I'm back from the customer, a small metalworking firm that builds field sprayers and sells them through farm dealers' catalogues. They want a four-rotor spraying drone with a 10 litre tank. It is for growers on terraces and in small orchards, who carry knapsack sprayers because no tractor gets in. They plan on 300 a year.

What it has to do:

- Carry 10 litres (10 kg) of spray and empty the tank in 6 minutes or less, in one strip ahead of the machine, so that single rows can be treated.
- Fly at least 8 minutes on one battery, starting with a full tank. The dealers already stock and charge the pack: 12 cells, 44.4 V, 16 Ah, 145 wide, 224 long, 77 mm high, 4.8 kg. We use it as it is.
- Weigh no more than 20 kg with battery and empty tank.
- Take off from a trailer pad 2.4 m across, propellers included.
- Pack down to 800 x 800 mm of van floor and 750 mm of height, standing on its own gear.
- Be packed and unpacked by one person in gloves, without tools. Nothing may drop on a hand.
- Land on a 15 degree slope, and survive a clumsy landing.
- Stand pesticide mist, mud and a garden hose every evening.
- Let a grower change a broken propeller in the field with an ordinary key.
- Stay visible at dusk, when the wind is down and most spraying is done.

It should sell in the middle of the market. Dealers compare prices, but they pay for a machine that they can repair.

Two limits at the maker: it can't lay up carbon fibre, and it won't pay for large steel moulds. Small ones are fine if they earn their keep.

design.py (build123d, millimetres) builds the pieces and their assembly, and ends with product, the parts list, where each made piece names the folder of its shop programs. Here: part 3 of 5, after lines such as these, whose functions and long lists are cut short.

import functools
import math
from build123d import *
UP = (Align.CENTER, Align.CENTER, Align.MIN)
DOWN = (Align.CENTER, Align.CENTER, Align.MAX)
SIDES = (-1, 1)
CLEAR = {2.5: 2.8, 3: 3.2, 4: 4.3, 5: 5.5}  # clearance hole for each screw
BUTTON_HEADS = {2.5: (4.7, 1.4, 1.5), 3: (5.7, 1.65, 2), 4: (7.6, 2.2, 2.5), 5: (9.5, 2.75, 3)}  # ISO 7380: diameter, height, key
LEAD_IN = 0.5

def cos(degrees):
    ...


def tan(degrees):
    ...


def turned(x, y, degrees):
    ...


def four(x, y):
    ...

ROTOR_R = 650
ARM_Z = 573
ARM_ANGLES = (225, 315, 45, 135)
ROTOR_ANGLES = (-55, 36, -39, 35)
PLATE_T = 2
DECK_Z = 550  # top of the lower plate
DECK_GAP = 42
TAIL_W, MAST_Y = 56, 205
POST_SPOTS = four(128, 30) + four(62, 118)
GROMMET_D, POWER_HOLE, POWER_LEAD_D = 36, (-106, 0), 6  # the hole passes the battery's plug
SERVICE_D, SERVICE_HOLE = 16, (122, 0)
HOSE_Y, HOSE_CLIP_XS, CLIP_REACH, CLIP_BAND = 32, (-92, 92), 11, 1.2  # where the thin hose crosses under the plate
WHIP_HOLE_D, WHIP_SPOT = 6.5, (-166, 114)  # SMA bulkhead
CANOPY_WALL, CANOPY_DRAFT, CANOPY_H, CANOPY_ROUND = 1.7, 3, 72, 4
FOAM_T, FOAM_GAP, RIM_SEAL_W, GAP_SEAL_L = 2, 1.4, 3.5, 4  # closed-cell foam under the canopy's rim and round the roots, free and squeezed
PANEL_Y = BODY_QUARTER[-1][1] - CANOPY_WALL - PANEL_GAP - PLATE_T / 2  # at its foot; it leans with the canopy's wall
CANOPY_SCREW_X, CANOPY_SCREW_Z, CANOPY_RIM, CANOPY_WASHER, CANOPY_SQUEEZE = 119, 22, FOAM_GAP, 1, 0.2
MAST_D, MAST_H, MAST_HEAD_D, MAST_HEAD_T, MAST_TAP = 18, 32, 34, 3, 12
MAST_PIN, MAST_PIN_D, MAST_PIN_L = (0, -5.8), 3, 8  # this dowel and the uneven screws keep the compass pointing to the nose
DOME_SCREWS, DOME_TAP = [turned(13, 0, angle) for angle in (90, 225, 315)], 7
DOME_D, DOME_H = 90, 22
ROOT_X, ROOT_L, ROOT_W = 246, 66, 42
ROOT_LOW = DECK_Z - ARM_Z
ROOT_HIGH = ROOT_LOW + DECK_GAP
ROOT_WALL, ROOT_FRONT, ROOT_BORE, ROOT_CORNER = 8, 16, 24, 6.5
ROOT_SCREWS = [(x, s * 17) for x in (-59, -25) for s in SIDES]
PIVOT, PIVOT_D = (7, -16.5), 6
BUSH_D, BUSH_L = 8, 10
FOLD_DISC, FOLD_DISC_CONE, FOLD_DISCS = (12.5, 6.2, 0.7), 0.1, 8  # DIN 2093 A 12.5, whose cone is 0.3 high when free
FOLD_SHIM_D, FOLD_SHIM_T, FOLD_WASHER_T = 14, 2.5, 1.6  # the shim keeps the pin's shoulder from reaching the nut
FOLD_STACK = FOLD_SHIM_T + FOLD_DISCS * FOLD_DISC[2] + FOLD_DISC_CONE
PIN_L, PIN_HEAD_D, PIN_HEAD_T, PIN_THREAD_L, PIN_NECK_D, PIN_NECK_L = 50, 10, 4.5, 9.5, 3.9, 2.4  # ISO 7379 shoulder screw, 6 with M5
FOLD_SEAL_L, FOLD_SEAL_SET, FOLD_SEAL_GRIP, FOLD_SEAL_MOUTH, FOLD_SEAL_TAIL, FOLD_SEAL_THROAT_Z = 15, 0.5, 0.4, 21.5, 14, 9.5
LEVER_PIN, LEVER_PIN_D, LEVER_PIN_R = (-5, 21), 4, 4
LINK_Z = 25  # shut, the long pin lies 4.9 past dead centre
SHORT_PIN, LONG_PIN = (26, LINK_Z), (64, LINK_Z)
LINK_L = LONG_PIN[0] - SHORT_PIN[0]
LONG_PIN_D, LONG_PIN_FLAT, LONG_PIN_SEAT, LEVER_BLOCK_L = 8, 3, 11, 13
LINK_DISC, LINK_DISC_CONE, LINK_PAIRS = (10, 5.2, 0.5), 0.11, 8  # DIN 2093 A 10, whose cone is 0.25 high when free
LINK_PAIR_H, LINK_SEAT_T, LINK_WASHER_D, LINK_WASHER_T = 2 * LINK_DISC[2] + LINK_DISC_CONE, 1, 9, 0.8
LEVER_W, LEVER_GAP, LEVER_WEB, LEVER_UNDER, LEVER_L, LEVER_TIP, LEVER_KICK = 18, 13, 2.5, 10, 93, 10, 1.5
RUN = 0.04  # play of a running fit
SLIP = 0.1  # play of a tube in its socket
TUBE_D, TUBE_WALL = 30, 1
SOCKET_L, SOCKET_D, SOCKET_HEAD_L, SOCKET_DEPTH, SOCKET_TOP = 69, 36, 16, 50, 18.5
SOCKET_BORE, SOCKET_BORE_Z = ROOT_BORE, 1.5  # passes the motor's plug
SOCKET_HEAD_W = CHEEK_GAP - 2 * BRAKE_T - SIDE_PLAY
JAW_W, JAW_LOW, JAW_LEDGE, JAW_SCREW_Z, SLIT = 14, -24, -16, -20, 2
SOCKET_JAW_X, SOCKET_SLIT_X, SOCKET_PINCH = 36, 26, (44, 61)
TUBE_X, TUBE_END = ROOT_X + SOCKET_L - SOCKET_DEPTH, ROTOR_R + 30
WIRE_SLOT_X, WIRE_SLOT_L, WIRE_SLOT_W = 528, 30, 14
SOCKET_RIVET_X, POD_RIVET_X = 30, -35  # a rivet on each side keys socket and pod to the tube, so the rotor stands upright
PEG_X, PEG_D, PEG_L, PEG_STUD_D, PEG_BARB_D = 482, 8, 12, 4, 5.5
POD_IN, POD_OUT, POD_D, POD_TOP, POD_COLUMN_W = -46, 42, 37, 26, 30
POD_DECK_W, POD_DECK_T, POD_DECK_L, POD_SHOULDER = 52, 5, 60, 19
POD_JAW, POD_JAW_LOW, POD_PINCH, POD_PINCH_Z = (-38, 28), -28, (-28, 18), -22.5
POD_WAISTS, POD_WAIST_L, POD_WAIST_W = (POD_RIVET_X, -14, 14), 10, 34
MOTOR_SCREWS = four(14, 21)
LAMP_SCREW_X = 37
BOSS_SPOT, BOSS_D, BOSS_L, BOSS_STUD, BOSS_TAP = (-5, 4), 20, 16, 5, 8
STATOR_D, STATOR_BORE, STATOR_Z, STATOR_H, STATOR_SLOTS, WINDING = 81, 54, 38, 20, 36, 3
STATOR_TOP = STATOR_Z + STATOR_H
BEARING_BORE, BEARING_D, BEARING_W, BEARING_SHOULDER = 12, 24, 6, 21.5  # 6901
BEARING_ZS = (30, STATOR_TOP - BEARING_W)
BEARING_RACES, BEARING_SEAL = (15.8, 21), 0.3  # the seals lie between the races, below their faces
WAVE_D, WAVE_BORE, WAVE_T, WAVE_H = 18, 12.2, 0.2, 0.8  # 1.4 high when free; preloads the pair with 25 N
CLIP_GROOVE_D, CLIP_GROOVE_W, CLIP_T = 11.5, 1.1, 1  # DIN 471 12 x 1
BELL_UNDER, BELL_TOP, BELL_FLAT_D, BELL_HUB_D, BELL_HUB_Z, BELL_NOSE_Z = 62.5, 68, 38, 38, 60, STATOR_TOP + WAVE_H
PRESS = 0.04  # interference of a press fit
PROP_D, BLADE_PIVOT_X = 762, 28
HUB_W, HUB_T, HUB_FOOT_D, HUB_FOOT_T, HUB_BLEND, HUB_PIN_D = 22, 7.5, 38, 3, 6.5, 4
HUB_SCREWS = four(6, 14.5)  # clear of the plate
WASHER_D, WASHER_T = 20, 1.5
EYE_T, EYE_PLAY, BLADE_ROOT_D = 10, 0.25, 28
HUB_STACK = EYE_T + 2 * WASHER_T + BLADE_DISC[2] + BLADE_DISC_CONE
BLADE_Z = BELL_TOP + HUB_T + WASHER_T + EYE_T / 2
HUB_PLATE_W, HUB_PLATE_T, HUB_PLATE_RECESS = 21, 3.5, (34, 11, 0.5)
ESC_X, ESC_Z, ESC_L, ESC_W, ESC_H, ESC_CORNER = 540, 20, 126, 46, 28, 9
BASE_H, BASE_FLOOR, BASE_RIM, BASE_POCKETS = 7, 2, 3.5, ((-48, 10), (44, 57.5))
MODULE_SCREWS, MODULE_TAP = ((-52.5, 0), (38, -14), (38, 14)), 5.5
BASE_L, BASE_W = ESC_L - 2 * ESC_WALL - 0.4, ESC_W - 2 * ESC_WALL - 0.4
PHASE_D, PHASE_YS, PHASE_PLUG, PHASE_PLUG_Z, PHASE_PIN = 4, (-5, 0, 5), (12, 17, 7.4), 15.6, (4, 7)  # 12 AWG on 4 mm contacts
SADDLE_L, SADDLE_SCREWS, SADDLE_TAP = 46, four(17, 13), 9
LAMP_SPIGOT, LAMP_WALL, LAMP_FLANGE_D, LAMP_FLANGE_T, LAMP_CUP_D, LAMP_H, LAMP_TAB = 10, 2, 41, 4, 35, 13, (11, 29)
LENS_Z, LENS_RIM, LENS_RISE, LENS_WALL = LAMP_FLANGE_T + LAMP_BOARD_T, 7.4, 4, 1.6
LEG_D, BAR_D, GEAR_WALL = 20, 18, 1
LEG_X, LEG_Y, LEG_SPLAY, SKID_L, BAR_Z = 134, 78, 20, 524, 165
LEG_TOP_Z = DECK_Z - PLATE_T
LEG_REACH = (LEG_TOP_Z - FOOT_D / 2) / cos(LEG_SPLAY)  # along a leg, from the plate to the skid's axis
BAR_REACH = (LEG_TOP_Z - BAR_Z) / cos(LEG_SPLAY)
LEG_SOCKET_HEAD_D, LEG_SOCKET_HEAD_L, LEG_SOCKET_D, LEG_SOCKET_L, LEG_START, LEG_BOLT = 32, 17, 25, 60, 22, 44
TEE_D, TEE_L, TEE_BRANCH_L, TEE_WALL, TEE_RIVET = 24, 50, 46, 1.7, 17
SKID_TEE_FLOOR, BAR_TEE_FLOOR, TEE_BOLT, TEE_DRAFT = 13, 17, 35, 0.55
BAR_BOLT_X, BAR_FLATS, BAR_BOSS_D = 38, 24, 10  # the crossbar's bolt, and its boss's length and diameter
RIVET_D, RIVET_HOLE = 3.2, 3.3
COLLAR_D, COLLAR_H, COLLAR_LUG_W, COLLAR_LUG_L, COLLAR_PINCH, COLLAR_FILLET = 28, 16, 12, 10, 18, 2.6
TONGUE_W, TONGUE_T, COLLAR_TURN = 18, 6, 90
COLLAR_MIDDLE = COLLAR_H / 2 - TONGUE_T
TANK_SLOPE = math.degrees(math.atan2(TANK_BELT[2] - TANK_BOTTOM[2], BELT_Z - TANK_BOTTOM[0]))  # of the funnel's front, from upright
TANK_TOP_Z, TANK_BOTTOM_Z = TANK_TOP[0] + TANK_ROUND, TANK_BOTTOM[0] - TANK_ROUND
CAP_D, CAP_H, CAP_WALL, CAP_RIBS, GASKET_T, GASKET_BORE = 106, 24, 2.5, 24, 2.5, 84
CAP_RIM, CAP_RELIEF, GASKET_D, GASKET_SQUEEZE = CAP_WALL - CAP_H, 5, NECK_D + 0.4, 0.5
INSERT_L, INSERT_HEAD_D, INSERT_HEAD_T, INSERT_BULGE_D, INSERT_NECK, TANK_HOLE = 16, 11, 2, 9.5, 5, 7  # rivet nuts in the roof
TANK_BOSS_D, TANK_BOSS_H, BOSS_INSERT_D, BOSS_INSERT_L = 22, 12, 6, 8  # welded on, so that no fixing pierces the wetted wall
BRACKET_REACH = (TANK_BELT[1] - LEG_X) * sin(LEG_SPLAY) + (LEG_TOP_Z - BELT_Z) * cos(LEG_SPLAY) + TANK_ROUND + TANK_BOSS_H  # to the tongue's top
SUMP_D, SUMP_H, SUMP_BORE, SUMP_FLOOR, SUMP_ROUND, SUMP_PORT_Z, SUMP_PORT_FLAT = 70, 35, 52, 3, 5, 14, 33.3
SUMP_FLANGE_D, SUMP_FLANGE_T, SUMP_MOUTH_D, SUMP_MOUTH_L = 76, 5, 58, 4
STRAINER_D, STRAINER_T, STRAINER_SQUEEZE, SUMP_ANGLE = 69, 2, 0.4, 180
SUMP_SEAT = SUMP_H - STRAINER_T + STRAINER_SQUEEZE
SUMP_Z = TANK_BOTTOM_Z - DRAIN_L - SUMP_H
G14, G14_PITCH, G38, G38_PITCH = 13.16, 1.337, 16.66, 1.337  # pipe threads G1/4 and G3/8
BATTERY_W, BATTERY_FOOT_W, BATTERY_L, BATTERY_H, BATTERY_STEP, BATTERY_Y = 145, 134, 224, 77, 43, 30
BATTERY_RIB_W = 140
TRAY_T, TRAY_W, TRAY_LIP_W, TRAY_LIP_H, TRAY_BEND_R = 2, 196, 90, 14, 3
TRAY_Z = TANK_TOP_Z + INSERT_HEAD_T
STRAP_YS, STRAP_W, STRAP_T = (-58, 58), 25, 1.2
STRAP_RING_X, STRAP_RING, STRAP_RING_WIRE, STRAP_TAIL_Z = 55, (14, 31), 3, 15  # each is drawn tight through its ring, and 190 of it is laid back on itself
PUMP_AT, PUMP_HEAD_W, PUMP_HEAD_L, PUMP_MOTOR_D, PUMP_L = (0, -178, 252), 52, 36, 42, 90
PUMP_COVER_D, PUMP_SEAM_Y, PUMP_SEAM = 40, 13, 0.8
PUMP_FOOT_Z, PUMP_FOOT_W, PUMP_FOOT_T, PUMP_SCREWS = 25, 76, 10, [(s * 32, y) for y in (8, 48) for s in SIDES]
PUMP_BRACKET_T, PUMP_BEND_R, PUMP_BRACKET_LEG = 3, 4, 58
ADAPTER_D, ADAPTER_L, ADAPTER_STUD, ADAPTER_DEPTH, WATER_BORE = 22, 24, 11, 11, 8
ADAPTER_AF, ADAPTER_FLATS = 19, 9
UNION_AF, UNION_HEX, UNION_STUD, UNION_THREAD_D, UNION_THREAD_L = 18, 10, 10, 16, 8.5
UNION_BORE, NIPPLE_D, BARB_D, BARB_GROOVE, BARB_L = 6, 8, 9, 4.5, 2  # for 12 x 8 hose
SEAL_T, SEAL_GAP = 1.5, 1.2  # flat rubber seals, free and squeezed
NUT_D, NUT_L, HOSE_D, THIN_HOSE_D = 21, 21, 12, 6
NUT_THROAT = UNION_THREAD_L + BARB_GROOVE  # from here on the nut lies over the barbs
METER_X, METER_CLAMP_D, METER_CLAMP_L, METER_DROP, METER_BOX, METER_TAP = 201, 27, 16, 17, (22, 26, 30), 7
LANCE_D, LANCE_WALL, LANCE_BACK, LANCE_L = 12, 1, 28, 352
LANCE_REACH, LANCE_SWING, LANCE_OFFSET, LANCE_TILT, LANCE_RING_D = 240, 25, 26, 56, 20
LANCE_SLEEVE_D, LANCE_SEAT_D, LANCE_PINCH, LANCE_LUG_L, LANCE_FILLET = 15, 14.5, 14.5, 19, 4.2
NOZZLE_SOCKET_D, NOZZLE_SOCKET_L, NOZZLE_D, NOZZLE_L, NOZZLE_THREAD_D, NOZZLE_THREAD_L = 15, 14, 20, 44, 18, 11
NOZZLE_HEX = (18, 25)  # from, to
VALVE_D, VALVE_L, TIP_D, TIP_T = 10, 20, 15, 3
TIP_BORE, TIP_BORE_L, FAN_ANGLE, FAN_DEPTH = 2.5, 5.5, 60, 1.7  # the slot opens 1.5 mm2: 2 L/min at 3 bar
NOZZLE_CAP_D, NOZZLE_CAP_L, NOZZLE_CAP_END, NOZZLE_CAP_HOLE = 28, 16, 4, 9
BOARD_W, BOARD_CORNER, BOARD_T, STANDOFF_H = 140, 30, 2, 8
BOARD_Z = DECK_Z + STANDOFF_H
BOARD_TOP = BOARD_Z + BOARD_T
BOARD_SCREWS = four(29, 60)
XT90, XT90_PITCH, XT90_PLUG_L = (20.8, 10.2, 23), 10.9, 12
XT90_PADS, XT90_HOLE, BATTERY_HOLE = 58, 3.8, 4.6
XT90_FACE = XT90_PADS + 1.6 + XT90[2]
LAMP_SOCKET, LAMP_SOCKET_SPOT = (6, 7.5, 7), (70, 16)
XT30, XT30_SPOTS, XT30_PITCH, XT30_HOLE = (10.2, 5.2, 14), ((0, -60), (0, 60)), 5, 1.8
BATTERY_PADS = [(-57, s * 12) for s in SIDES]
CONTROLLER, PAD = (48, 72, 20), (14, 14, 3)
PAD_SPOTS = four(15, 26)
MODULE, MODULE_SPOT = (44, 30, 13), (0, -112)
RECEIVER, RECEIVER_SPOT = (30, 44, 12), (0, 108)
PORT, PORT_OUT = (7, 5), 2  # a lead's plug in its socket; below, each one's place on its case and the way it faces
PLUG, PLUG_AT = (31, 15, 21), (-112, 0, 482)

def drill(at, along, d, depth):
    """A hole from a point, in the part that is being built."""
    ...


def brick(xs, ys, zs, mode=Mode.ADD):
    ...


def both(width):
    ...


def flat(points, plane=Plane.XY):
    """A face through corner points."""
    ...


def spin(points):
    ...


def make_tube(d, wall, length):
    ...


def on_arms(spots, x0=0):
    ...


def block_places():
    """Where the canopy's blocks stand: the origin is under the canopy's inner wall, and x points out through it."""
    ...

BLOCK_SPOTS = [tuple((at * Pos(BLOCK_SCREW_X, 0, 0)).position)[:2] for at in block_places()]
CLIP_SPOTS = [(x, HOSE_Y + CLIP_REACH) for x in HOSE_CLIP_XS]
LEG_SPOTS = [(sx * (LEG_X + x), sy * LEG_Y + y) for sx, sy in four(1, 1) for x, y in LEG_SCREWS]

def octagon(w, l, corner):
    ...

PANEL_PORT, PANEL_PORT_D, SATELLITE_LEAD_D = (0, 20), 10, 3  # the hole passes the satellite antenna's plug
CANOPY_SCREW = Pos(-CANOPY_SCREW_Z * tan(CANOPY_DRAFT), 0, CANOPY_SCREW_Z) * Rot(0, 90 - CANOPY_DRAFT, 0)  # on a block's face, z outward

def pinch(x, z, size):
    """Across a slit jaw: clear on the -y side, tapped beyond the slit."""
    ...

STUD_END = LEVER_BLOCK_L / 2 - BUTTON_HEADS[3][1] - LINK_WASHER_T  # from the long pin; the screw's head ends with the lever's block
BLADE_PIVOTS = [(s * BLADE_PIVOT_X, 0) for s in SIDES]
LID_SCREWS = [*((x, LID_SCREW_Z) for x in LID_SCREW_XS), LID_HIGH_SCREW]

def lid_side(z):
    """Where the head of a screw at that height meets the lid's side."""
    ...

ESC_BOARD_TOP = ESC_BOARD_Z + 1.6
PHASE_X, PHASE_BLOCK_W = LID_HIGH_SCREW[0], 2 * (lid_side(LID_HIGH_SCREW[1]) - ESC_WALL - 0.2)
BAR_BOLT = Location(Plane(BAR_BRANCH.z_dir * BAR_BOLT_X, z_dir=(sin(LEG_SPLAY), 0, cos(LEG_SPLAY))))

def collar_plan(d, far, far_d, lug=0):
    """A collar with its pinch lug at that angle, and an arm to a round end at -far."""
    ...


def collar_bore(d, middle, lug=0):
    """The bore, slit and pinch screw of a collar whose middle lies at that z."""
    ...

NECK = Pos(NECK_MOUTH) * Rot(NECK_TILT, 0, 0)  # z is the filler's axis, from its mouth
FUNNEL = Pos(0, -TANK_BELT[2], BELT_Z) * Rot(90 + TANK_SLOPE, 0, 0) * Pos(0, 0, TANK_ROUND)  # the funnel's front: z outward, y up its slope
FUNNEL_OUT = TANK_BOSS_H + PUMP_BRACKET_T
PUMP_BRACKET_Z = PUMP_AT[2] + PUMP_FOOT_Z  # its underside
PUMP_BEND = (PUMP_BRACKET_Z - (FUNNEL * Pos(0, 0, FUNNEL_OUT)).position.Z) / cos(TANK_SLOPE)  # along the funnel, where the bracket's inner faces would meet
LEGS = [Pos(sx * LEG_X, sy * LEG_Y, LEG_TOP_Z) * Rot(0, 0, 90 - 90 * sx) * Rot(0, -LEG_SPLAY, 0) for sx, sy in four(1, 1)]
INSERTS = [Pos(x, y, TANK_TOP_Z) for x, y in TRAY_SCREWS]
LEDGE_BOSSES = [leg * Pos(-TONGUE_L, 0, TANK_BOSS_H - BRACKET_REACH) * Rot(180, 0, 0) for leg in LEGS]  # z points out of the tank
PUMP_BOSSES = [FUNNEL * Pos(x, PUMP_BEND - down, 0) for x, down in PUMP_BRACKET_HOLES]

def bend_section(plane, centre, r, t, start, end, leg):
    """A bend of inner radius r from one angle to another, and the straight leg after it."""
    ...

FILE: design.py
def make_battery():
    with BuildPart() as battery:
        Box(BATTERY_FOOT_W, BATTERY_L, BATTERY_STEP, align=UP)
        with Locations((0, 0, BATTERY_STEP)):
            Box(BATTERY_W, BATTERY_L, BATTERY_H - BATTERY_STEP, align=UP)
        chamfer(battery.edges().filter_by(Axis.Y).group_by(Axis.Z)[-1], 3)
        with Locations((0, 0, BATTERY_STEP / 2)):  # a rib along each side
            Box(BATTERY_RIB_W, BATTERY_L - 20, 4)
        for x, y in four(BATTERY_W / 2 - 9, BATTERY_L / 2):  # the case's screws in their pockets
            with Locations(Plane((x, y, BATTERY_H - 10), (1, 0, 0), (0, -y, 0))):
                Box(14, 14, 3, align=UP, mode=Mode.SUBTRACT)
                with Locations((0, 0, 1)):
                    Cylinder(2.8, 2, align=UP)
    return battery.part


def make_strap():
    """Round pack and tray, through its ring, and back over the top and down the far side."""
    with BuildPart() as strap:
        with BuildSketch(Plane.XZ):
            with Locations((0, (BATTERY_H - TRAY_T) / 2)):
                RectangleRounded(BATTERY_W + 4 * STRAP_T, BATTERY_H + TRAY_T + 4 * STRAP_T, 3 * STRAP_T)
            with Locations((STRAP_RING_X, STRAP_TAIL_Z)):
                Rectangle(BATTERY_W, BATTERY_H, align=(Align.MAX, Align.MIN), mode=Mode.INTERSECT)
            with Locations((0, (BATTERY_H - TRAY_T) / 2)):
                RectangleRounded(BATTERY_W + 2 * STRAP_T, BATTERY_H + TRAY_T + 2 * STRAP_T, 2 * STRAP_T)
                RectangleRounded(BATTERY_W, BATTERY_H + TRAY_T, STRAP_T, mode=Mode.SUBTRACT)
        extrude(amount=STRAP_W / 2, both=True)
        with BuildSketch(Plane.XY.offset(BATTERY_H)), Locations((STRAP_RING_X + STRAP_RING[0] / 2 - STRAP_RING_WIRE, 0)):
            RectangleRounded(*STRAP_RING, STRAP_RING_WIRE)
            Rectangle(*(size - 2 * STRAP_RING_WIRE for size in STRAP_RING), mode=Mode.SUBTRACT)
        extrude(amount=STRAP_RING_WIRE)
    return strap.part


# ---------------------------------------------------------------- pump, meter and lance

PUMP_CORNER = (FUNNEL * Pos(0, PUMP_BEND, FUNNEL_OUT)).position.Y - PUMP_AT[1]  # where the bracket's inner faces would meet
PUMP_BEND_ANGLE = 90 - TANK_SLOPE
PUMP_BEND_SETBACK = PUMP_BEND_R * tan(PUMP_BEND_ANGLE / 2)
PUMP_BRACKET_FRONT = PUMP_SCREWS[0][1] - 8


def make_pump_bracket():
    """Its origin is over the pump's ports, on its underside."""
    start = PUMP_CORNER - PUMP_BEND_SETBACK
    with BuildPart() as bracket:
        brick(both(PUMP_FOOT_W), (PUMP_BRACKET_FRONT, start), (0, PUMP_BRACKET_T))
        leg = bend_section(Plane.YZ, (start, -PUMP_BEND_R), PUMP_BEND_R, PUMP_BRACKET_T, 90, 90 - PUMP_BEND_ANGLE, PUMP_BRACKET_LEG - PUMP_BEND_SETBACK)
        extrude(leg, PUMP_FOOT_W / 2, both=True)
        for x, y in PUMP_SCREWS:
            drill((x, y, 0), (0, 0, 1), CLEAR[4], PUMP_BRACKET_T)
        with Locations([Pos(0, -PUMP_AT[1], -PUMP_BRACKET_Z) * at for at in PUMP_BOSSES]):
            Cylinder(CLEAR[5] / 2, FUNNEL_OUT + 1, align=UP, mode=Mode.SUBTRACT)
    return bracket.part


PUMP_FRONT, PUMP_ROTOR = -PUMP_HEAD_L / 2, ((8, 20, 30), (16, 30, 38), (8, 38, 42), (24, 42, 64), (8, 64, 69))  # diameter, from y, to y

def make_pump():
    """Head, eccentric case and motor; the origin lies between the ports."""
    with BuildPart() as pump:
        with BuildSketch(Plane.XZ):
            RectangleRounded(PUMP_HEAD_W, 2 * PUMP_FOOT_Z - 2, 11)
        extrude(amount=PUMP_HEAD_L / 2, both=True)
        chamfer(pump.faces().sort_by(Axis.Y)[0].edges(), 2)
        with BuildSketch(Plane.XZ.offset(PUMP_SEAM_Y)):  # seam between the head and its cover
            Rectangle(2 * PUMP_HEAD_W, 2 * PUMP_HEAD_W)
            RectangleRounded(PUMP_HEAD_W - 2 * PUMP_SEAM, 2 * (PUMP_FOOT_Z - 1 - PUMP_SEAM), 11 - PUMP_SEAM, mode=Mode.SUBTRACT)
        extrude(amount=PUMP_SEAM, mode=Mode.SUBTRACT)
        with Locations(Plane((0, PUMP_FRONT, 0), z_dir=(0, 1, 0))):
            Cylinder(PUMP_MOTOR_D / 2, PUMP_L, align=UP)
            Cylinder(PUMP_COVER_D / 2, 3, align=DOWN)  # valve cover
            with Locations(four(17, 17)):
                Cylinder(2.8, 1.5, align=DOWN)
        with Locations((0, PUMP_FRONT / 2, PUMP_FOOT_Z - 2)):  # the bypass valve, from outlet back to inlet
            Cone(7, 2.5, 12, align=UP)
        brick(both(PUMP_FOOT_W - 2), (PUMP_SCREWS[0][1] - 7, PUMP_SCREWS[-1][1] + 7), (PUMP_FOOT_Z - PUMP_FOOT_T, PUMP_FOOT_Z))
        Cylinder(ADAPTER_D / 2 + 1, PUMP_HEAD_W + 6, rotation=(0, 90, 0))
        Cylinder(WATER_BORE / 2, 2 * PUMP_HEAD_W, rotation=(0, 90, 0), mode=Mode.SUBTRACT)
        for side in SIDES:
            drill((side * (PUMP_HEAD_W / 2 + 3), 0, 0), (-side, 0, 0), G38, ADAPTER_STUD + 2)
        for d, y0, y1 in PUMP_ROTOR:
            drill((0, y0, 0), (0, 1, 0), d + (2 if d > 8 else 0.06), y1 - y0)
        drill((0, PUMP_ROTOR[-1][2], 0), (0, 1, 0), 4, PUMP_L)  # breather
        for x, y in PUMP_SCREWS:
            drill((x, y, PUMP_FOOT_Z), (0, 0, -1), 4, PUMP_FOOT_T)
    return pump.part


def make_pump_rotor():
    with BuildPart() as rotor:
        for k, (d, y0, y1) in enumerate(PUMP_ROTOR):
            with Locations(Plane((0, y0 + 0.1 * (k % 2 or k == 0), 0.8 * (k == 1)), z_dir=(0, 1, 0))):  # the second is the eccentric
                Cylinder(d / 2, y1 - y0 - 0.2 * (k % 2) - 0.1 * (k in (0, 4)), align=UP)
        with Locations(Plane((0, PUMP_ROTOR[0][1] + 0.1, 0), z_dir=(0, 1, 0))):
            Cylinder(4, PUMP_ROTOR[-1][2] - PUMP_ROTOR[0][1] - 0.2, align=UP)
    return rotor.part


def stud_profile(d, length, relief, way=-1):
    """A male thread with its relief, from the shoulder at z = 0."""
    return [(d - 2, 0), (d - 2, way * relief), (d, way * relief), (d, way * length)]


def make_adapter_blank():
    """G3/8 male to G1/4 female."""
    with BuildPart() as blank:
        spin([(WATER_BORE, -ADAPTER_STUD), *stud_profile(G38, ADAPTER_STUD, 2)[::-1], (ADAPTER_D, 0), (ADAPTER_D, ADAPTER_L - 1), (ADAPTER_D - 2, ADAPTER_L), (G14, ADAPTER_L), (G14, ADAPTER_L - ADAPTER_DEPTH - 2), (WATER_BORE, ADAPTER_L - ADAPTER_DEPTH - 2)])
    return blank.part


def make_port_adapter():
    with BuildPart() as adapter:
        add(make_adapter_blank())
        for side in SIDES:
            brick((side * ADAPTER_AF / 2, side * ADAPTER_D), both(ADAPTER_D), (ADAPTER_L - ADAPTER_FLATS, ADAPTER_L), Mode.SUBTRACT)
    return adapter.part


def make_hose_union():
    """G1/4 male to a 12 x 8 hose; the nut's throat squeezes the hose's wall by a quarter onto both barbs."""
    barbs = [(d, NUT_THROAT + k * BARB_L) for k, pair in enumerate(((NIPPLE_D, BARB_D), (BARB_D, NIPPLE_D), (NIPPLE_D, BARB_D))) for d in pair]
    nipple = [(NIPPLE_D, UNION_THREAD_L), *barbs, (BARB_D, NUT_L - 1.2), (NIPPLE_D - 0.4, NUT_L), (UNION_BORE, NUT_L)]
    top = [(d, UNION_HEX + z) for d, z in stud_profile(UNION_THREAD_D, UNION_THREAD_L, 2, 1) + nipple]
    with BuildPart() as union:
        spin([(UNION_BORE, -UNION_STUD), *stud_profile(G14, UNION_STUD, 2)[::-1], (2 * UNION_AF, 0), (2 * UNION_AF, UNION_HEX), *top])
        with BuildSketch():
            RegularPolygon(UNION_AF / 2, 6, major_radius=False)
        extrude(amount=3 * UNION_HEX, both=True, mode=Mode.INTERSECT)
    return union.part


NUT_FLUTE_D, NUT_FLUTE_L = 5, 11
NUT_FLUTE_SPOTS = [turned((NUT_D + NUT_FLUTE_D) / 2 - 0.8, 0, angle) for angle in range(0, 360, 45)]


def make_union_nut_blank():
    with BuildPart() as blank:
        spin([(UNION_THREAD_D, 0), (NUT_D, 0), (NUT_D, NUT_L - 1.5), (NUT_D - 3, NUT_L), (HOSE_D, NUT_L), (HOSE_D, NUT_THROAT), (UNION_THREAD_D, NUT_THROAT)])
    return blank.part


def make_union_nut():
    with BuildPart() as nut:
        add(make_union_nut_blank())
        for x, y in NUT_FLUTE_SPOTS:
            drill((x, y, NUT_L), (0, 0, -1), NUT_FLUTE_D, NUT_FLUTE_L)
    return nut.part


def make_seal(bore, d):
    return make_tube(d, (d - bore) / 2, SEAL_T)


def make_meter_clamp():
    """A collar round the crossbar, with a flat toward -x for the flowmeter."""
    with BuildPart() as clamp:
        extrude(collar_plan(METER_CLAMP_D, METER_DROP, METER_CLAMP_D - 5), METER_CLAMP_L / 2, both=True)
        split(bisect_by=Plane.YZ.offset(-METER_DROP))
        collar_bore(BAR_D, 0)
        drill((-METER_DROP, 0, 0), (1, 0, 0), 4, METER_DROP)
    return clamp.part


def make_flowmeter():
    """Hangs by its stud from z = 0; the liquid passes along x."""
    w, l, h = METER_BOX
    with BuildPart() as meter:
        Box(w, l, h, align=DOWN)
        fillet(meter.edges().filter_by(Axis.X), 4)
        Cylinder(2, METER_TAP - 1, align=UP)
        for side, d in ((-1, HOSE_D), (1, THIN_HOSE_D)):
            with Locations(Plane((side * w / 2, 0, -h / 2), z_dir=(side, 0, 0))):
                Cylinder(d / 2 + 2, 6, align=UP)
        drill((-w, 0, -h / 2), (1, 0, 0), THIN_HOSE_D - 2, 2 * w)
    return meter.part


LANCE_RING = Pos(-LANCE_OFFSET, 0, 0) * Rot(LANCE_TILT, 0, 0)
HOLDER_SPLIT = -14.5  # where the leg's collar ends and the lance's ring begins


def lance_ring():
    """The holder's second collar, about the lance; its pinch lug points away from the leg."""
    with BuildPart() as ring:
        with BuildSketch() as plan:
            Circle(LANCE_RING_D / 2)
            Rectangle(LANCE_OFFSET + HOLDER_SPLIT, LANCE_RING_D, align=(Align.MIN, Align.CENTER))
            Rectangle(LANCE_LUG_L, COLLAR_LUG_W, align=(Align.MAX, Align.CENTER))
            fillet(plan.vertices().filter_by(lambda v: -LANCE_RING_D / 2 < v.X < -1), LANCE_FILLET)
            Circle(LANCE_SEAT_D / 2, mode=Mode.SUBTRACT)
            Rectangle(LANCE_LUG_L, SLIT, align=(Align.MAX, Align.CENTER), mode=Mode.SUBTRACT)
        extrude(amount=COLLAR_H / 2, both=True)
        pinch(-LANCE_PINCH, 0, 4)
    return ring.part


def make_lance_holder():
    with BuildPart() as holder:
        extrude(collar_plan(COLLAR_D, -HOLDER_SPLIT, COLLAR_D - 2, -COLLAR_TURN), COLLAR_H / 2, both=True)
        split(bisect_by=Plane.YZ.offset(HOLDER_SPLIT))
        add(lance_ring().moved(LANCE_RING))
        collar_bore(LEG_D, 0, -COLLAR_TURN)
    return holder.part


def make_lance():
    return make_tube(LANCE_D, LANCE_WALL, LANCE_L)


def make_coupling():
    """Pushed over the lance's upper end, which lies at z = 0."""
    with BuildPart() as coupling:
        spin([(LANCE_D - 0.1, 18), (18, 18), (18, 15), (19, 15), (19, -2), (13, -8), (13, -20), (THIN_HOSE_D, -20), (THIN_HOSE_D, -18), (4, -18), (4, 0), (LANCE_D - 0.1, 0)])
    return coupling.part


def make_nozzle_body():
    """Soldered over the lance's lower end; z runs with the spray."""
    shoulder, bore, stop, barrel = NOZZLE_L - NOZZLE_THREAD_L, LANCE_D + SLIP, NOZZLE_SOCKET_L - 2, NOZZLE_D - 0.4
    thread = [(d, shoulder + z) for d, z in stud_profile(NOZZLE_THREAD_D, NOZZLE_THREAD_L, 2.5, 1)]
    with BuildPart() as body:
        spin([(bore, 0), (NOZZLE_SOCKET_D, 0), (NOZZLE_SOCKET_D, NOZZLE_SOCKET_L), (barrel, NOZZLE_HEX[0]), (barrel, shoulder), *thread, (VALVE_D, NOZZLE_L), (VALVE_D, NOZZLE_L - VALVE_L),
              (WATER_BORE - 2, NOZZLE_L - VALVE_L), (WATER_BORE - 2, stop), (bore, stop)])
        with BuildSketch(Plane.XY.offset(NOZZLE_HEX[0])):
            RegularPolygon(NOZZLE_D / 2, 6, major_radius=False)
            Circle(VALVE_D / 2, mode=Mode.SUBTRACT)
        extrude(amount=NOZZLE_HEX[1] - NOZZLE_HEX[0])
    return body.part


def make_drip_valve():
    """The tip's seal covers the gap round it, so that nothing passes it by."""
    return make_tube(VALVE_D - 0.2, 2.5, VALVE_L)


TIP_L = TIP_T + NOZZLE_CAP_END


def make_tip_blank():
    nose = NOZZLE_CAP_HOLE - 0.4
    with BuildPart() as blank:
        spin([(TIP_BORE, 0), (TIP_D, 0), (TIP_D, TIP_T), (nose, TIP_T), (nose, TIP_L), (0, TIP_L), (0, TIP_BORE_L + TIP_BORE / 2 / tan(59)), (TIP_BORE, TIP_BORE_L)])
    return blank.part


def make_nozzle_tip():
    """A flat fan: the vee slot cuts through the coned end of the bore."""
    half = FAN_DEPTH * tan(FAN_ANGLE / 2)
    with BuildPart() as tip:
        add(make_tip_blank())
        extrude(flat([(0, TIP_L - FAN_DEPTH), (half, TIP_L), (-half, TIP_L)], Plane.YZ), TIP_D, both=True, mode=Mode.SUBTRACT)
    return tip.part


def make_nozzle_cap_blank():
    """Its inner shoulder, which holds the tip, lies at z = 0."""
    rim = NOZZLE_CAP_END - NOZZLE_CAP_L
    with BuildPart() as blank:
        spin([(NOZZLE_THREAD_D, rim), (NOZZLE_CAP_D, rim), (NOZZLE_CAP_D, NOZZLE_CAP_END - 1.5), (NOZZLE_CAP_D - 3, NOZZLE_CAP_END), (NOZZLE_CAP_HOLE, NOZZLE_CAP_END), (NOZZLE_CAP_HOLE, 0), (NOZZLE_THREAD_D, 0)])
    return blank.part


CAP_FLUTE_D, CAP_FLUTE_SPOTS = 5, [turned(NOZZLE_CAP_D / 2 + 1.5, 0, angle) for angle in range(0, 360, 36)]


def make_nozzle_cap():
    with BuildPart() as cap:
        add(make_nozzle_cap_blank())
        with Locations(CAP_FLUTE_SPOTS):
            Cylinder(CAP_FLUTE_D / 2, 2 * NOZZLE_CAP_L, mode=Mode.SUBTRACT)
    return cap.part


# ---------------------------------------------------------------- electronics


def make_power_board():
    with BuildPart() as board:
        with BuildSketch():
            Polygon(*octagon(BOARD_W, BOARD_W, BOARD_CORNER), align=None)
            motors, others = on_arms([(XT90_PADS, y) for y in both(XT90_PITCH)]), [(x + dx, y) for x, y in XT30_SPOTS for dx in both(XT30_PITCH)]
            for d, spots in ((CLEAR[3], BOARD_SCREWS), (BATTERY_HOLE, BATTERY_PADS), (XT90_HOLE, motors), (XT30_HOLE, others)):
                with Locations(spots):
                    Circle(d / 2, mode=Mode.SUBTRACT)
        extrude(amount=BOARD_T)
    return board.part


def make_case(size, r=3, ports=()):
    """A bought unit in a plain case, with the plugs of its leads."""
    with BuildPart() as case:
        with BuildSketch():
            RectangleRounded(*size[:2], r)
        extrude(amount=size[2])
        chamfer(case.faces().sort_by(Axis.Z)[-1].edges(), r / 3)
        for at, out in ports:
            with Locations(Plane(at, (0, 1, 0) if out[0] else (1, 0, 0), out)):
                Box(*PORT, PORT_OUT, align=UP)
    return case.part


def make_socket(size, male):
    """One half of a keyed two-pole power plug; they meet on z = 0, and the male half's nose enters the other."""
    w, t, length = size
    with BuildPart() as half:
        Box(w, t, length, align=UP if male else DOWN)
        with BuildSketch() as nose:
            Rectangle(w - 2.4 + PRESS * male, t - 2.4 + PRESS * male)
            chamfer(nose.vertices().group_by(Axis.X)[0], 1.5)
        extrude(amount=-7, mode=Mode.ADD if male else Mode.SUBTRACT)
    return half.part


def make_dome():
    with BuildPart() as dome:
        with BuildSketch(Plane.XZ):
            with BuildLine():
                Polyline((0, DOME_H), (0, 0), (DOME_D / 2 - 6, 0), (DOME_D / 2, 6), (DOME_D / 2, 12))
                EllipticalCenterArc((0, 12), DOME_D / 2, DOME_H - 12, start_angle=0, arc_size=90)
            make_face()
        revolve(axis=Axis.Z)
        for x, y in DOME_SCREWS:
            drill((x, y, 0), (0, 0, 1), 3, DOME_TAP)
    return dome.part


def make_whip():
    """Hangs from its SMA bulkhead; the plate's underside is z = 0."""
    with BuildPart() as whip:
        spin([(0, 9), (6.35, 9), (6.35, 0), (9.5, 0), (9.5, -10), (9, -12), (8, -52), (6, -55), (0, -55)])
    return whip.part


def make_inline_plug():
    with BuildPart() as plug:
        spin([(0, 0), (7, 0), (11, 6), (11, 19), (9, 20), (9, 23), (12, 24), (12, 40), (7, 48), (0, 48)])
    return plug.part


# ---------------------------------------------------------------- standard parts

CAP_HEADS = {3: (5.5, 3, 2.5), 4: (7, 4, 3)}  # ISO 4762
LOCK_NUTS = {3: (5.5, 2.4, 4), 4: (7, 2.9, 5), 5: (8, 4.7, 6.2)}  # ISO 10511: across flats, hexagon's height, height
TIE_HEAD, GROMMET_LIP = 6.2, 2


def key_socket(z, key, depth):
    with BuildSketch(Plane.XY.offset(z)) as socket:
        RegularPolygon(key / 2, 6, major_radius=False)
    extrude(socket.sketch, -depth, mode=Mode.SUBTRACT)


def make_button_screw(d, length):
    head, high, key = BUTTON_HEADS[d]
    with BuildPart() as screw:
        spin([(0, -length), (d, -length), (d, 0), (head, 0), (head, 0.15 * high), (0.9 * head, 0.4 * high), (0.7 * head, 0.75 * high), (0.45 * head, high), (0, high)])
        key_socket(high, key, 0.6 * high)
    return screw.part


def make_cap_screw(d, length):
    head, high, key = CAP_HEADS[d]
    with BuildPart() as screw:
        spin([(0, -length), (d, -length), (d, 0), (head, 0), (head, high), (0, high)])
        key_socket(high, key, 0.6 * high)
    return screw.part


def make_fold_pin():
    """Its head bears at z = 0."""
    d, neck, tip = PIVOT_D - RUN / 2, -PIN_L - PIN_NECK_L, -PIN_L - PIN_THREAD_L
    with BuildPart() as pin:
        spin([(0, tip), (4, tip), (5, tip + LEAD_IN), (5, neck), (PIN_NECK_D, neck), (PIN_NECK_D, -PIN_L), (d - 0.4, -PIN_L), (d, 0.2 - PIN_L), (d, 0), (PIN_HEAD_D, 0), (PIN_HEAD_D, PIN_HEAD_T - 0.4), (PIN_HEAD_D - 0.8, PIN_HEAD_T), (0, PIN_HEAD_T)])
        key_socket(PIN_HEAD_T, 3, 2.4)
    return pin.part


def make_hexagon(af, high, bore):
    with BuildPart() as nut:
        with BuildSketch():
            RegularPolygon(af / 2, 6, major_radius=False, rotation=30)
            Circle(bore / 2, mode=Mode.SUBTRACT)
        extrude(amount=high)
    return nut.part


def make_lock_nut(d):
    af, high, whole = LOCK_NUTS[d]
    with BuildPart() as nut:
        add(make_hexagon(af, high, d))
        spin([(d, high), (af - 0.3, high), (0.8 * af, whole), (d, whole)])
    return nut.part


def make_hose_clip():
    """The hose runs along y; the screw goes through both legs."""
    r, end = THIN_HOSE_D / 2 + CLIP_BAND, CLIP_REACH + 5
    with BuildPart() as clip:
        with BuildSketch(Plane.XZ):
            Rectangle(end, 2 * CLIP_BAND, align=(Align.MIN, Align.MIN))
            with Locations((0, r)):
                Circle(r)
                Circle(THIN_HOSE_D / 2, mode=Mode.SUBTRACT)
        extrude(amount=5, both=True)
        fillet(clip.edges().filter_by(Axis.Z).group_by(Axis.X)[-1], 4)
        drill((CLIP_REACH, 0, 0), (0, 0, 1), 4.4, r)
    return clip.part


def make_cable_tie(bundle):
    """Drawn round leads that run along z; its head stops on the grommet when they are pulled."""
    with BuildPart() as tie:
        Cylinder(bundle / 2 + 1.2, 3.6)
        brick((bundle / 2, bundle / 2 + 4.6), both(6.4), both(TIE_HEAD))
        Cylinder(bundle / 2, TIE_HEAD, mode=Mode.SUBTRACT)
    return tie.part


def make_boss_insert():
    with BuildPart() as insert:
        spin([(5, 0), (BOSS_INSERT_D, 0), (BOSS_INSERT_D, -BOSS_INSERT_L), (5, -BOSS_INSERT_L)])
    return insert.part


def make_rivet(grip):
    with BuildPart() as rivet:
        spin([(2, 1.3), (4.3, 1.05), (6.7, 0.45), (6.7, 0), (RIVET_D, 0), (RIVET_D, -grip), (4.6, -grip - 1.2), (3.4, -grip - RIVET_D), (0, -grip - RIVET_D), (0, 0.4), (2, 0.4)])
    return rivet.part


def make_disc_spring(size, cone):
    """As fitted; its outer edge stands on z = 0."""
    d, bore, t = size
    with BuildPart() as disc:
        spin([(d, 0), (d, t), (bore, t + cone), (bore, cone)])
    return disc.part


def make_wave_washer():
    rise = (WAVE_H - WAVE_T) / 2
    waves = (Edge.make_spline([(*turned(d / 2, 0, angle), rise + rise * cos(3 * angle)) for angle in range(0, 360, 10)], periodic=True) for d in (WAVE_BORE, WAVE_D))
    with BuildPart() as washer:
        extrude(Face.make_surface_from_curves(*waves), WAVE_T, dir=(0, 0, 1))
    return washer.part


def make_outer_ring():
    """With the balls and their seals."""
    inner, outer = BEARING_RACES
    half = [(inner + 0.1, BEARING_SEAL), (outer, BEARING_SEAL), (outer, 0), (BEARING_D, 0)]
    with BuildPart() as ring:
        spin([*half, *((d, BEARING_W - z) for d, z in half[::-1])])
    return ring.part


def make_washer(bore, d, t):
    return make_tube(d, (d - bore) / 2, t)


def make_grommet(hole, bore, spread=0):
    """Its opening is round, or long enough for two leads that far apart."""
    lip = hole + min(hole / 4, 5)
    with BuildPart() as grommet:
        spin([(0, GROMMET_LIP), (lip, GROMMET_LIP), (lip, 0), (hole, 0), (hole, -PLATE_T), (lip, -PLATE_T), (lip, -PLATE_T - GROMMET_LIP), (0, -PLATE_T - GROMMET_LIP)])
        with BuildSketch():
            SlotCenterToCenter(spread, bore, rotation=90) if spread else Circle(bore / 2)
        extrude(amount=hole, both=True, mode=Mode.SUBTRACT)
    return grommet.part


def make_dowel(d, length):
    with BuildPart() as dowel:
        Cylinder(d / 2, length, align=UP)
        chamfer(dowel.edges().filter_by(GeomType.CIRCLE), 0.3)
    return dowel.part


def make_circlip():
    inner = CLIP_GROOVE_D / 2
    with BuildPart() as ring:
        with BuildSketch():
            with Locations((0, 0.36)):
                Circle(inner + 1.44)
            with Locations([(s * 3.35, -0.6 * inner) for s in SIDES]):
                Rectangle(3.4, inner + 3.3, align=(Align.CENTER, Align.MAX))
            Circle(inner + 3.3, mode=Mode.INTERSECT)
            Circle(inner, mode=Mode.SUBTRACT)
            Rectangle(3.3, inner + 6.6, align=(Align.CENTER, Align.MAX), mode=Mode.SUBTRACT)
            with Locations([(s * 3.35, -6.5) for s in SIDES]):
                Circle(0.85, mode=Mode.SUBTRACT)
        extrude(amount=CLIP_T)
    return ring.part


# ---------------------------------------------------------------- places


def facing(at, way, x=None):
    return Location(Plane(at, x_dir=x, z_dir=way))


def each(frames, *places):
    return [frame * place for frame in frames for place in places]


def spots(points, z, way=1):
    """Upright screws, with their heads up or down."""
    return [facing((x, y, z), (0, 0, way)) for x, y in points]


def across(x, y, z):
    """Screws and pins that go in from the side at y."""
    return facing((x, y, z), (0, math.copysign(1, y), 0))


ARMS = [Pos(0, 0, ARM_Z) * Rot(0, 0, angle) for angle in ARM_ANGLES]
ROOTS, PODS = each(ARMS, Pos(ROOT_X, 0, 0)), each(ARMS, Pos(ROTOR_R, 0, 0))
PANELS = [Rot(0, 0, angle) * Pos(0, -PANEL_Y, DECK_Z) * Rot(90 - CANOPY_DRAFT, 0, 0) * Pos(0, 0, -PLATE_T / 2) for angle in (0, 180)]
BOXES, SADDLES = each(ARMS, Pos(ESC_X, 0, ESC_Z)), each(ARMS, Pos(WIRE_SLOT_X, 0, 0))
EARS = [each(ROOTS, across(PIVOT[0], s * ROOT_W / 2, PIVOT[1])) for s in SIDES]  # their outer faces, under the pins' heads and under the nuts
KNUCKLES = each(ROOTS, *(across(PIVOT[0], s * SOCKET_HEAD_W / 2, PIVOT[1]) for s in SIDES))
LINKS = each(ROOTS, Pos(LONG_PIN[0], 0, LINK_Z))
STACKS = each(LINKS, Pos(-LONG_PIN_FLAT, 0, 0) * Rot(0, -90, 0))  # z runs from the long pin's seat along the springs
LAMPS = each(PODS, facing((POD_OUT, 0, 0), (1, 0, 0), (0, 1, 0)))
ROTORS = [Pos(pod.position) * Rot(0, 0, angle) for pod, angle in zip(PODS, ROTOR_ANGLES)]
HUBS = each(ROTORS, Pos(0, 0, BELL_TOP))
BLADES = each(ROTORS, *(Rot(0, 0, angle) * Pos(BLADE_PIVOT_X, 0, BLADE_Z) for angle in (0, 180)))
SKID_TEES = each(LEGS, facing((0, 0, -LEG_REACH), (0, 1, 0), (0, 0, 1)))
BAR_TEES = each(LEGS, Pos(0, 0, -BAR_REACH))
SKIDS = [LEGS[k] * facing((0, side * LEG_Y, -LEG_REACH), (0, 1, 0), (1, 0, 0)) for k, side in ((0, -1), (1, 1))]
BRACKETS = each(LEGS, Pos(0, 0, -BRACKET_REACH))
HOLDER = LEGS[0] * Pos(0, 0, -LANCE_REACH) * Rot(0, 0, LANCE_SWING)
LANCE = HOLDER * LANCE_RING * Pos(0, 0, LANCE_BACK) * Rot(180, 0, 0)
NOZZLE = LANCE * Pos(0, 0, LANCE_L - NOZZLE_SOCKET_L + 2)
METER_CLAMP = facing((METER_X, LEG_Y, BAR_Z), (1, 0, 0), (0, 0, 1))
METER = Pos(METER_X, LEG_Y, BAR_Z - METER_DROP)
PUMP = Pos(PUMP_AT)
SUMP = Pos(0, 0, SUMP_Z) * Rot(0, 0, SUMP_ANGLE)
ADAPTERS = [PUMP * facing((s * (PUMP_HEAD_W / 2 + 3 + SEAL_GAP), 0, 0), (s, 0, 0)) for s in SIDES]
UNIONS = [*each(ADAPTERS, Pos(0, 0, ADAPTER_L + SEAL_GAP)), SUMP * facing((SUMP_PORT_FLAT + SEAL_GAP, 0, SUMP_PORT_Z), (1, 0, 0))]
SEAL = Pos(0, 0, -(SEAL_GAP + SEAL_T) / 2)  # under a shoulder at z = 0
TIP = NOZZLE * Pos(0, 0, NOZZLE_L + SEAL_GAP)
UNION_NUTS = each(UNIONS, Pos(0, 0, UNION_HEX))
BATTERY = Pos(0, BATTERY_Y, TRAY_Z + TRAY_T)
MOTOR_PLUGS = each(ARMS, facing((XT90_FACE, 0, BOARD_TOP + XT90[1] / 2 - ARM_Z), (1, 0, 0), (0, 1, 0)))
BATTERY_PLUG = Pos(PLUG_AT) * Rot(0, 0, 90)
INLINE_PLUG = facing((135, -154, 369), (17, 26, 37))
PINCH = across(COLLAR_PINCH, -COLLAR_LUG_W / 2, 0)
FLIP = Rot(180, 0, 0)
TIE_Z = DECK_Z + GROMMET_LIP + TIE_HEAD / 2
DISC_H = LINK_DISC[2] + LINK_DISC_CONE
LINK_DISCS = [Pos(0, 0, LINK_SEAT_T + pair * LINK_PAIR_H + k * LINK_DISC[2]) * (Pos(0, 0, DISC_H) * FLIP if pair % 2 else Pos()) for pair in range(LINK_PAIRS) for k in (0, 1)]

PLACES = {
    "Lower plate": [Pos(0, 0, LEG_TOP_Z)],
    "Upper plate": [Pos(0, 0, DECK_Z + DECK_GAP)],
    "Front panel": PANELS[:1],
    "Rear panel": PANELS[1:],
    "Panel seal": each(PANELS, Pos(0, 0, PLATE_T)),
    "Side seal": [Pos(0, 0, DECK_Z) * Rot(0, 0, angle) for angle in (0, 180)],
    "End seal": [Pos(0, 0, DECK_Z) * Rot(0, 0, angle) * over for angle in (0, 180) for over in (Pos(), Pos(0, 0, FOAM_T) * Rot(0, 180, 0))],
    "Gap seal": each(ROOTS, facing((-ROOT_FRONT, 0, ROOT_LOW), (1, 0, 0), (0, 1, 0))),
    "Spacer post": spots(POST_SPOTS, DECK_Z),
    "Post screw": spots(POST_SPOTS, LEG_TOP_Z, -1) + spots(POST_SPOTS, DECK_Z + DECK_GAP + PLATE_T),
    "Canopy": [Pos(0, 0, DECK_Z)],
    "Canopy block": block_places(),
    "Block screw": spots(BLOCK_SPOTS, LEG_TOP_Z, -1),
    "Canopy washer": each(block_places(), CANOPY_SCREW * Pos(0, 0, CANOPY_WALL)),
    "Canopy screw": each(block_places(), CANOPY_SCREW * Pos(0, 0, CANOPY_WALL + CANOPY_WASHER - CANOPY_SQUEEZE)),
    "Mast": [Pos(0, MAST_Y, DECK_Z)],
    "Mast screw": spots([(0, MAST_Y)], LEG_TOP_Z, -1),
    "Mast pin": [Pos(0, MAST_Y, LEG_TOP_Z) * Pos(*MAST_PIN)],
    "Dome screw": each([Pos(0, MAST_Y, DECK_Z)], *spots(DOME_SCREWS, MAST_H - MAST_HEAD_T, -1)),
    "Satellite antenna": [Pos(0, MAST_Y, DECK_Z + MAST_H)],
    "Whip antenna": [Pos(*WHIP_SPOT, LEG_TOP_Z)],
    "Whip nut": [Pos(*WHIP_SPOT, DECK_Z)],
    "Grommet": [Pos(*POWER_HOLE, DECK_Z)],
    "Service grommet": [Pos(*SERVICE_HOLE, DECK_Z)],
    "Power tie": [Pos(*POWER_HOLE, TIE_Z) * Rot(0, 0, 180)],
    "Service tie": [Pos(*SERVICE_HOLE, TIE_Z)],
    "Hose clip": [facing((x, HOSE_Y, LEG_TOP_Z), (0, 0, -1), (0, 1, 0)) for x in HOSE_CLIP_XS],
    "Clip screw": spots(CLIP_SPOTS, LEG_TOP_Z - 2 * CLIP_BAND, -1),
    "Clip nut": spots(CLIP_SPOTS, DECK_Z),
    "Panel grommet": [PANELS[1] * Pos(*PANEL_PORT, PLATE_T)],
    "Hinge root": ROOTS,
    "Root seal": each(ROOTS, facing((-FOLD_SEAL_SET, 0, 0), (-1, 0, 0), (0, 1, 0))),
    "Socket seal": each(ROOTS, facing((FOLD_SEAL_SET, 0, SOCKET_BORE_Z), (1, 0, 0), (0, 1, 0))),
    "Root screw": each(ROOTS, *spots(ROOT_SCREWS, ROOT_LOW - PLATE_T, -1)) + each(ROOTS, *spots(ROOT_SCREWS, ROOT_HIGH + PLATE_T)),
    "Fold pin": each(EARS[0], Pos(0, 0, FOLD_STACK)),
    "Fold spring": each(EARS[0], *(Pos(0, 0, FOLD_SHIM_T + k * FOLD_DISC[2]) for k in range(FOLD_DISCS))),
    "Fold shim": EARS[0],
    "Fold washer": EARS[1],
    "Fold nut": each(EARS[1], Pos(0, 0, FOLD_WASHER_T)),
    "Lever pin": each(ROOTS, across(LEVER_PIN[0], LEVER_W / 2, LEVER_PIN[1]) * Pos(0, 0, -LEVER_W)),
    "Latch lever": each(ROOTS, Pos(LEVER_PIN[0], 0, LEVER_PIN[1])),
    "Long pin": each(LINKS, Rot(90, 0, 0)),
    "Short pin": each(LINKS, Pos(-LINK_L, 0, 0) * Rot(90, 0, 0)),
    "Link stud": each(LINKS, Pos(STUD_END, 0, 0) * Rot(0, -90, 0)),
    "Spring seat": STACKS,
    "Link spring": each(STACKS, *LINK_DISCS),
    "Link washer": each(LINKS, Pos(STUD_END, 0, 0) * Rot(0, 90, 0)),
    "Link screw": each(LINKS, Pos(STUD_END + LINK_WASHER_T, 0, 0) * Rot(0, 90, 0)),
    "Arm socket": ROOTS,
    "Fold bush": each(KNUCKLES, Pos(0, 0, -BUSH_L)),
    "Friction washer": KNUCKLES,
    "Socket screw": each(ROOTS, *(across(x, -JAW_W / 2, JAW_SCREW_Z) for x in SOCKET_PINCH)),
    "Socket rivet": each(ROOTS, *(across(SOCKET_RIVET_X, s * SOCKET_D / 2, 0) for s in SIDES)),
    "Arm tube": each(ARMS, Pos(TUBE_X, 0, 0)),

    "Hose peg": each(ARMS[2:], Pos(PEG_X, 0, -TUBE_D / 2)),
    "Pod": PODS,
    "Pod screw": each(PODS, *(across(x, -JAW_W / 2, POD_PINCH_Z) for x in POD_PINCH)),
    "Pod rivet": each(PODS, *(across(POD_RIVET_X, s * POD_WAIST_W / 2, 0) for s in SIDES)),
    "Nozzle boss": each(PODS[:1], Pos(*BOSS_SPOT, POD_JAW_LOW)),
    "Motor screw": each(PODS, *spots(MOTOR_SCREWS, POD_TOP - POD_DECK_T, -1)),
    "Stator carrier": PODS,
    "Stator": PODS,
    "Upper winding": each(PODS, Pos(0, 0, STATOR_TOP)),
    "Lower winding": each(PODS, Pos(0, 0, STATOR_Z) * Rot(0, 180, 0)),
    "Outer ring": each(PODS, *(Pos(0, 0, z) for z in BEARING_ZS)),
    "Inner ring": each(PODS, *(Pos(0, 0, z) for z in BEARING_ZS)),
    "Rotor shaft": ROTORS,
    "Bearing spacer": each(ROTORS, Pos(0, 0, BEARING_ZS[0] + BEARING_W)),
    "Wave washer": each(ROTORS, Pos(0, 0, STATOR_TOP)),
    "Circlip": each(ROTORS, Pos(0, 0, BEARING_ZS[0] - CLIP_T)),
    "Bell": ROTORS,
    "Rotor can": ROTORS,
    "Magnet ring": ROTORS,
    "Hub": HUBS,
    "Hub screw": each(HUBS, *spots(HUB_SCREWS, HUB_FOOT_T)),
    "Blade post": each(BLADES, Pos(0, 0, BELL_TOP - BLADE_Z)),
    "Hub plate": each(HUBS, Pos(0, 0, HUB_T + HUB_STACK)),
    "Blade washer": each(BLADES, Pos(0, 0, -EYE_T / 2 - WASHER_T), Pos(0, 0, EYE_T / 2)),
    "Blade spring": each(BLADES, Pos(0, 0, HUB_STACK - WASHER_T - EYE_T / 2) * FLIP),
    "Blade screw": each(HUBS, *spots(BLADE_PIVOTS[::-1], HUB_T + HUB_STACK + HUB_PLATE_T)),
    "Anticlockwise blade": BLADES[0:2] + BLADES[4:6],
    "Clockwise blade": BLADES[2:4] + BLADES[6:8],
    "Saddle": SADDLES,
    "Saddle screw": each(SADDLES, across(0, -JAW_W / 2, JAW_SCREW_Z)),
    "Controller base": BOXES,
    "Base screw": each(SADDLES, *spots(SADDLE_SCREWS, ESC_Z + BASE_FLOOR)),
    "Slot liner": each(SADDLES, Pos(0, 0, ESC_Z + BASE_FLOOR)),
    "Speed controller": BOXES,
    "Module screw": each(BOXES, *spots(MODULE_SCREWS, ESC_BOARD_TOP)),
    "Phase plug": each(BOXES, Pos(PHASE_X, 0, PHASE_PLUG_Z)),
    "Phase seal": each(BOXES, facing((BASE_L / 2, 0, 0), (1, 0, 0), (0, 1, 0))),
    "Controller lid": BOXES,
    "Lid screw": each(BOXES, *(across(x, s * lid_side(z), z) for x, z in LID_SCREWS for s in SIDES)),
    "Lamp housing": LAMPS,
    "Lamp board": each(LAMPS, Pos(0, 0, LAMP_FLANGE_T)),
    "Lamp plug": each(LAMPS, Pos(0, 0, LAMP_FLANGE_T) * FLIP),
    "Lamp seal": each(LAMPS, Pos(0, 0, -LAMP_SPIGOT)),
    "Lamp lens": each(LAMPS, Pos(0, 0, LENS_Z)),
    "Lamp screw": each(PODS, *(across(LAMP_SCREW_X, s * POD_D / 2, 0) for s in SIDES)),
    "Leg socket": LEGS,
    "Leg socket screw": spots(LEG_SPOTS, DECK_Z),
    "Leg": LEGS,
    "Leg bolt": each(LEGS, across(0, LEG_SOCKET_D / 2, -LEG_BOLT)),
    "Leg nut": each(LEGS, across(0, -LEG_SOCKET_D / 2, -LEG_BOLT)),
    "Skid": SKIDS,
    "Skid tee": SKID_TEES,
    "Foot": each(SKIDS, Pos(0, 0, SKID_L / 2), FLIP * Pos(0, 0, SKID_L / 2)),
    "Crossbar": [Pos(0, s * LEG_Y, BAR_Z) * Rot(0, 90, 0) for s in SIDES],
    "Bar tee": BAR_TEES,
    "Bar bolt": each(BAR_TEES, BAR_BOLT * Pos(0, 0, BAR_FLATS / 2)),
    "Bar nut": each(BAR_TEES, BAR_BOLT * FLIP * Pos(0, 0, BAR_FLATS / 2)),
    "Run rivet": each(SKID_TEES + BAR_TEES, across(0, TEE_D / 2, TEE_RIVET)),
    "Branch rivet": each(SKID_TEES, across(TEE_BOLT, LEG_D / 2 + TEE_WALL, 0)),
    "Tank bracket": BRACKETS,
    "Collar screw": each(BRACKETS, Pos(0, 0, COLLAR_MIDDLE) * Rot(0, 0, COLLAR_TURN) * PINCH) + [HOLDER * Rot(0, 0, -COLLAR_TURN) * PINCH, METER_CLAMP * PINCH],
    "Tank": [Pos(0, 0, 0)],
    "Tank insert": INSERTS,
    "Tank boss": LEDGE_BOSSES + PUMP_BOSSES,
    "Boss insert": each(LEDGE_BOSSES + PUMP_BOSSES, Pos(0, 0, TANK_BOSS_H)),
    "Bracket screw": each(LEDGE_BOSSES, Pos(0, 0, TANK_BOSS_H + TONGUE_T)),
    "Tray screw": each(INSERTS, Pos(0, 0, INSERT_HEAD_T + TRAY_T)),
    "Funnel screw": each(PUMP_BOSSES, Pos(0, 0, FUNNEL_OUT)),
    "Filler ring": [NECK],
    "Filler cap": [NECK * Pos(0, 0, GASKET_T - GASKET_SQUEEZE)],
    "Vent valve": [NECK * Pos(0, 0, GASKET_T - GASKET_SQUEEZE)],
    "Cap gasket": [NECK * Pos(0, 0, -GASKET_SQUEEZE)],
    "Drain boss": [Pos(0, 0, TANK_BOTTOM_Z)],
    "Strainer": [SUMP * Pos(0, 0, SUMP_SEAT - STRAINER_SQUEEZE / 2)],
    "Sump": [SUMP],
    "Sump nut": [SUMP * Pos(0, 0, SUMP_H - SUMP_FLANGE_T)],
    "Battery tray": [BATTERY * Pos(0, 0, -TRAY_T)],
    "Battery": [BATTERY],
    "Battery strap": [BATTERY * Pos(0, y, 0) for y in STRAP_YS],
    "Pump bracket": [PUMP * Pos(0, 0, PUMP_FOOT_Z)],
    "Pump": [PUMP],
    "Pump rotor": [PUMP],
    "Pump screw": each([PUMP], *spots(PUMP_SCREWS, PUMP_FOOT_Z + PUMP_BRACKET_T)),
    "Port adapter": ADAPTERS,
    "Adapter seal": each(ADAPTERS, SEAL),
    "Hose union": UNIONS,
    "Union seal": each(UNIONS, SEAL),
    "Suction nut": UNION_NUTS[::2],
    "Pressure nut": UNION_NUTS[1:2],
    "Meter clamp": [METER_CLAMP],
    "Flowmeter": [METER],
    "Lance holder": [HOLDER],
    "Lance sleeve": [HOLDER * LANCE_RING * Pos(0, 0, -COLLAR_H / 2)],
    "Lance screw": [HOLDER * LANCE_RING * across(-LANCE_PINCH, -COLLAR_LUG_W / 2, 0)],
    "Lance": [LANCE],
    "Lance coupling": [LANCE],
    "Nozzle body": [NOZZLE],
    "Drip valve": [NOZZLE * Pos(0, 0, NOZZLE_L - VALVE_L)],
    "Tip seal": [TIP * SEAL],
    "Nozzle tip": [TIP],
    "Nozzle cap": [TIP * Pos(0, 0, TIP_T)],
    "Power board": [Pos(0, 0, BOARD_Z)],
    "Standoff": spots(BOARD_SCREWS, DECK_Z),
    "Board screw": spots(BOARD_SCREWS, LEG_TOP_Z, -1) + spots(BOARD_SCREWS, BOARD_TOP),
    "Motor socket": MOTOR_PLUGS,
    "Motor plug": MOTOR_PLUGS,
    "Lamp socket": each(ARMS, Pos(*LAMP_SOCKET_SPOT, BOARD_TOP - ARM_Z)),
    "Auxiliary socket": [Pos(x, y, BOARD_TOP) for x, y in XT30_SPOTS],
    "Damping pad": [Pos(x, y, BOARD_TOP) for x, y in PAD_SPOTS],
    "Flight controller": [Pos(0, 0, BOARD_TOP + PAD[2])],
    "Power module": [Pos(*MODULE_SPOT, DECK_Z)],
    "Receiver": [Pos(*RECEIVER_SPOT, DECK_Z)],
    "Battery socket": [BATTERY_PLUG],
    "Battery plug": [BATTERY_PLUG],
    "Pump plug": [INLINE_PLUG],
}


def copies(name, shape):
    return [place * shape for place in PLACES[name]]


# ---------------------------------------------------------------- the product's data


def names(piece, which=None):
    return [f"{piece}-{k + 1}" for k in (range(len(PLACES[piece])) if which is None else which)]


def share(piece, arm):
    """The copies of a piece that belong to one of the four arms or legs."""
    count = len(PLACES[piece]) // 4
    return range(arm * count, (arm + 1) * count)


def of(arm, *pieces):
    return [name for piece in pieces for name in names(piece, share(piece, arm))]


def point(frame, x=0, y=0, z=0):
    return [round(v, 3) for v in (frame * Pos(x, y, z)).position]


def way(frame, x=0, y=0, z=0):
    return [round(v, 6) for v in (frame * Pos(x, y, z)).position - frame.position]


def put(piece, which=None, local=(0, 0, 1), travel=40, **words):
    """Steps of the order: each copy comes from a direction in its own frame; parallel ones go in together."""
    steps = {}
    for k in range(len(PLACES[piece])) if which is None else which:
        steps.setdefault(tuple(round(v, 4) + 0 for v in way(PLACES[piece][k], *local)), []).append(f"{piece}-{k + 1}")
    return [{"put": group, "from": list(direction), "travel": travel, **words} for direction, group in steps.items()]
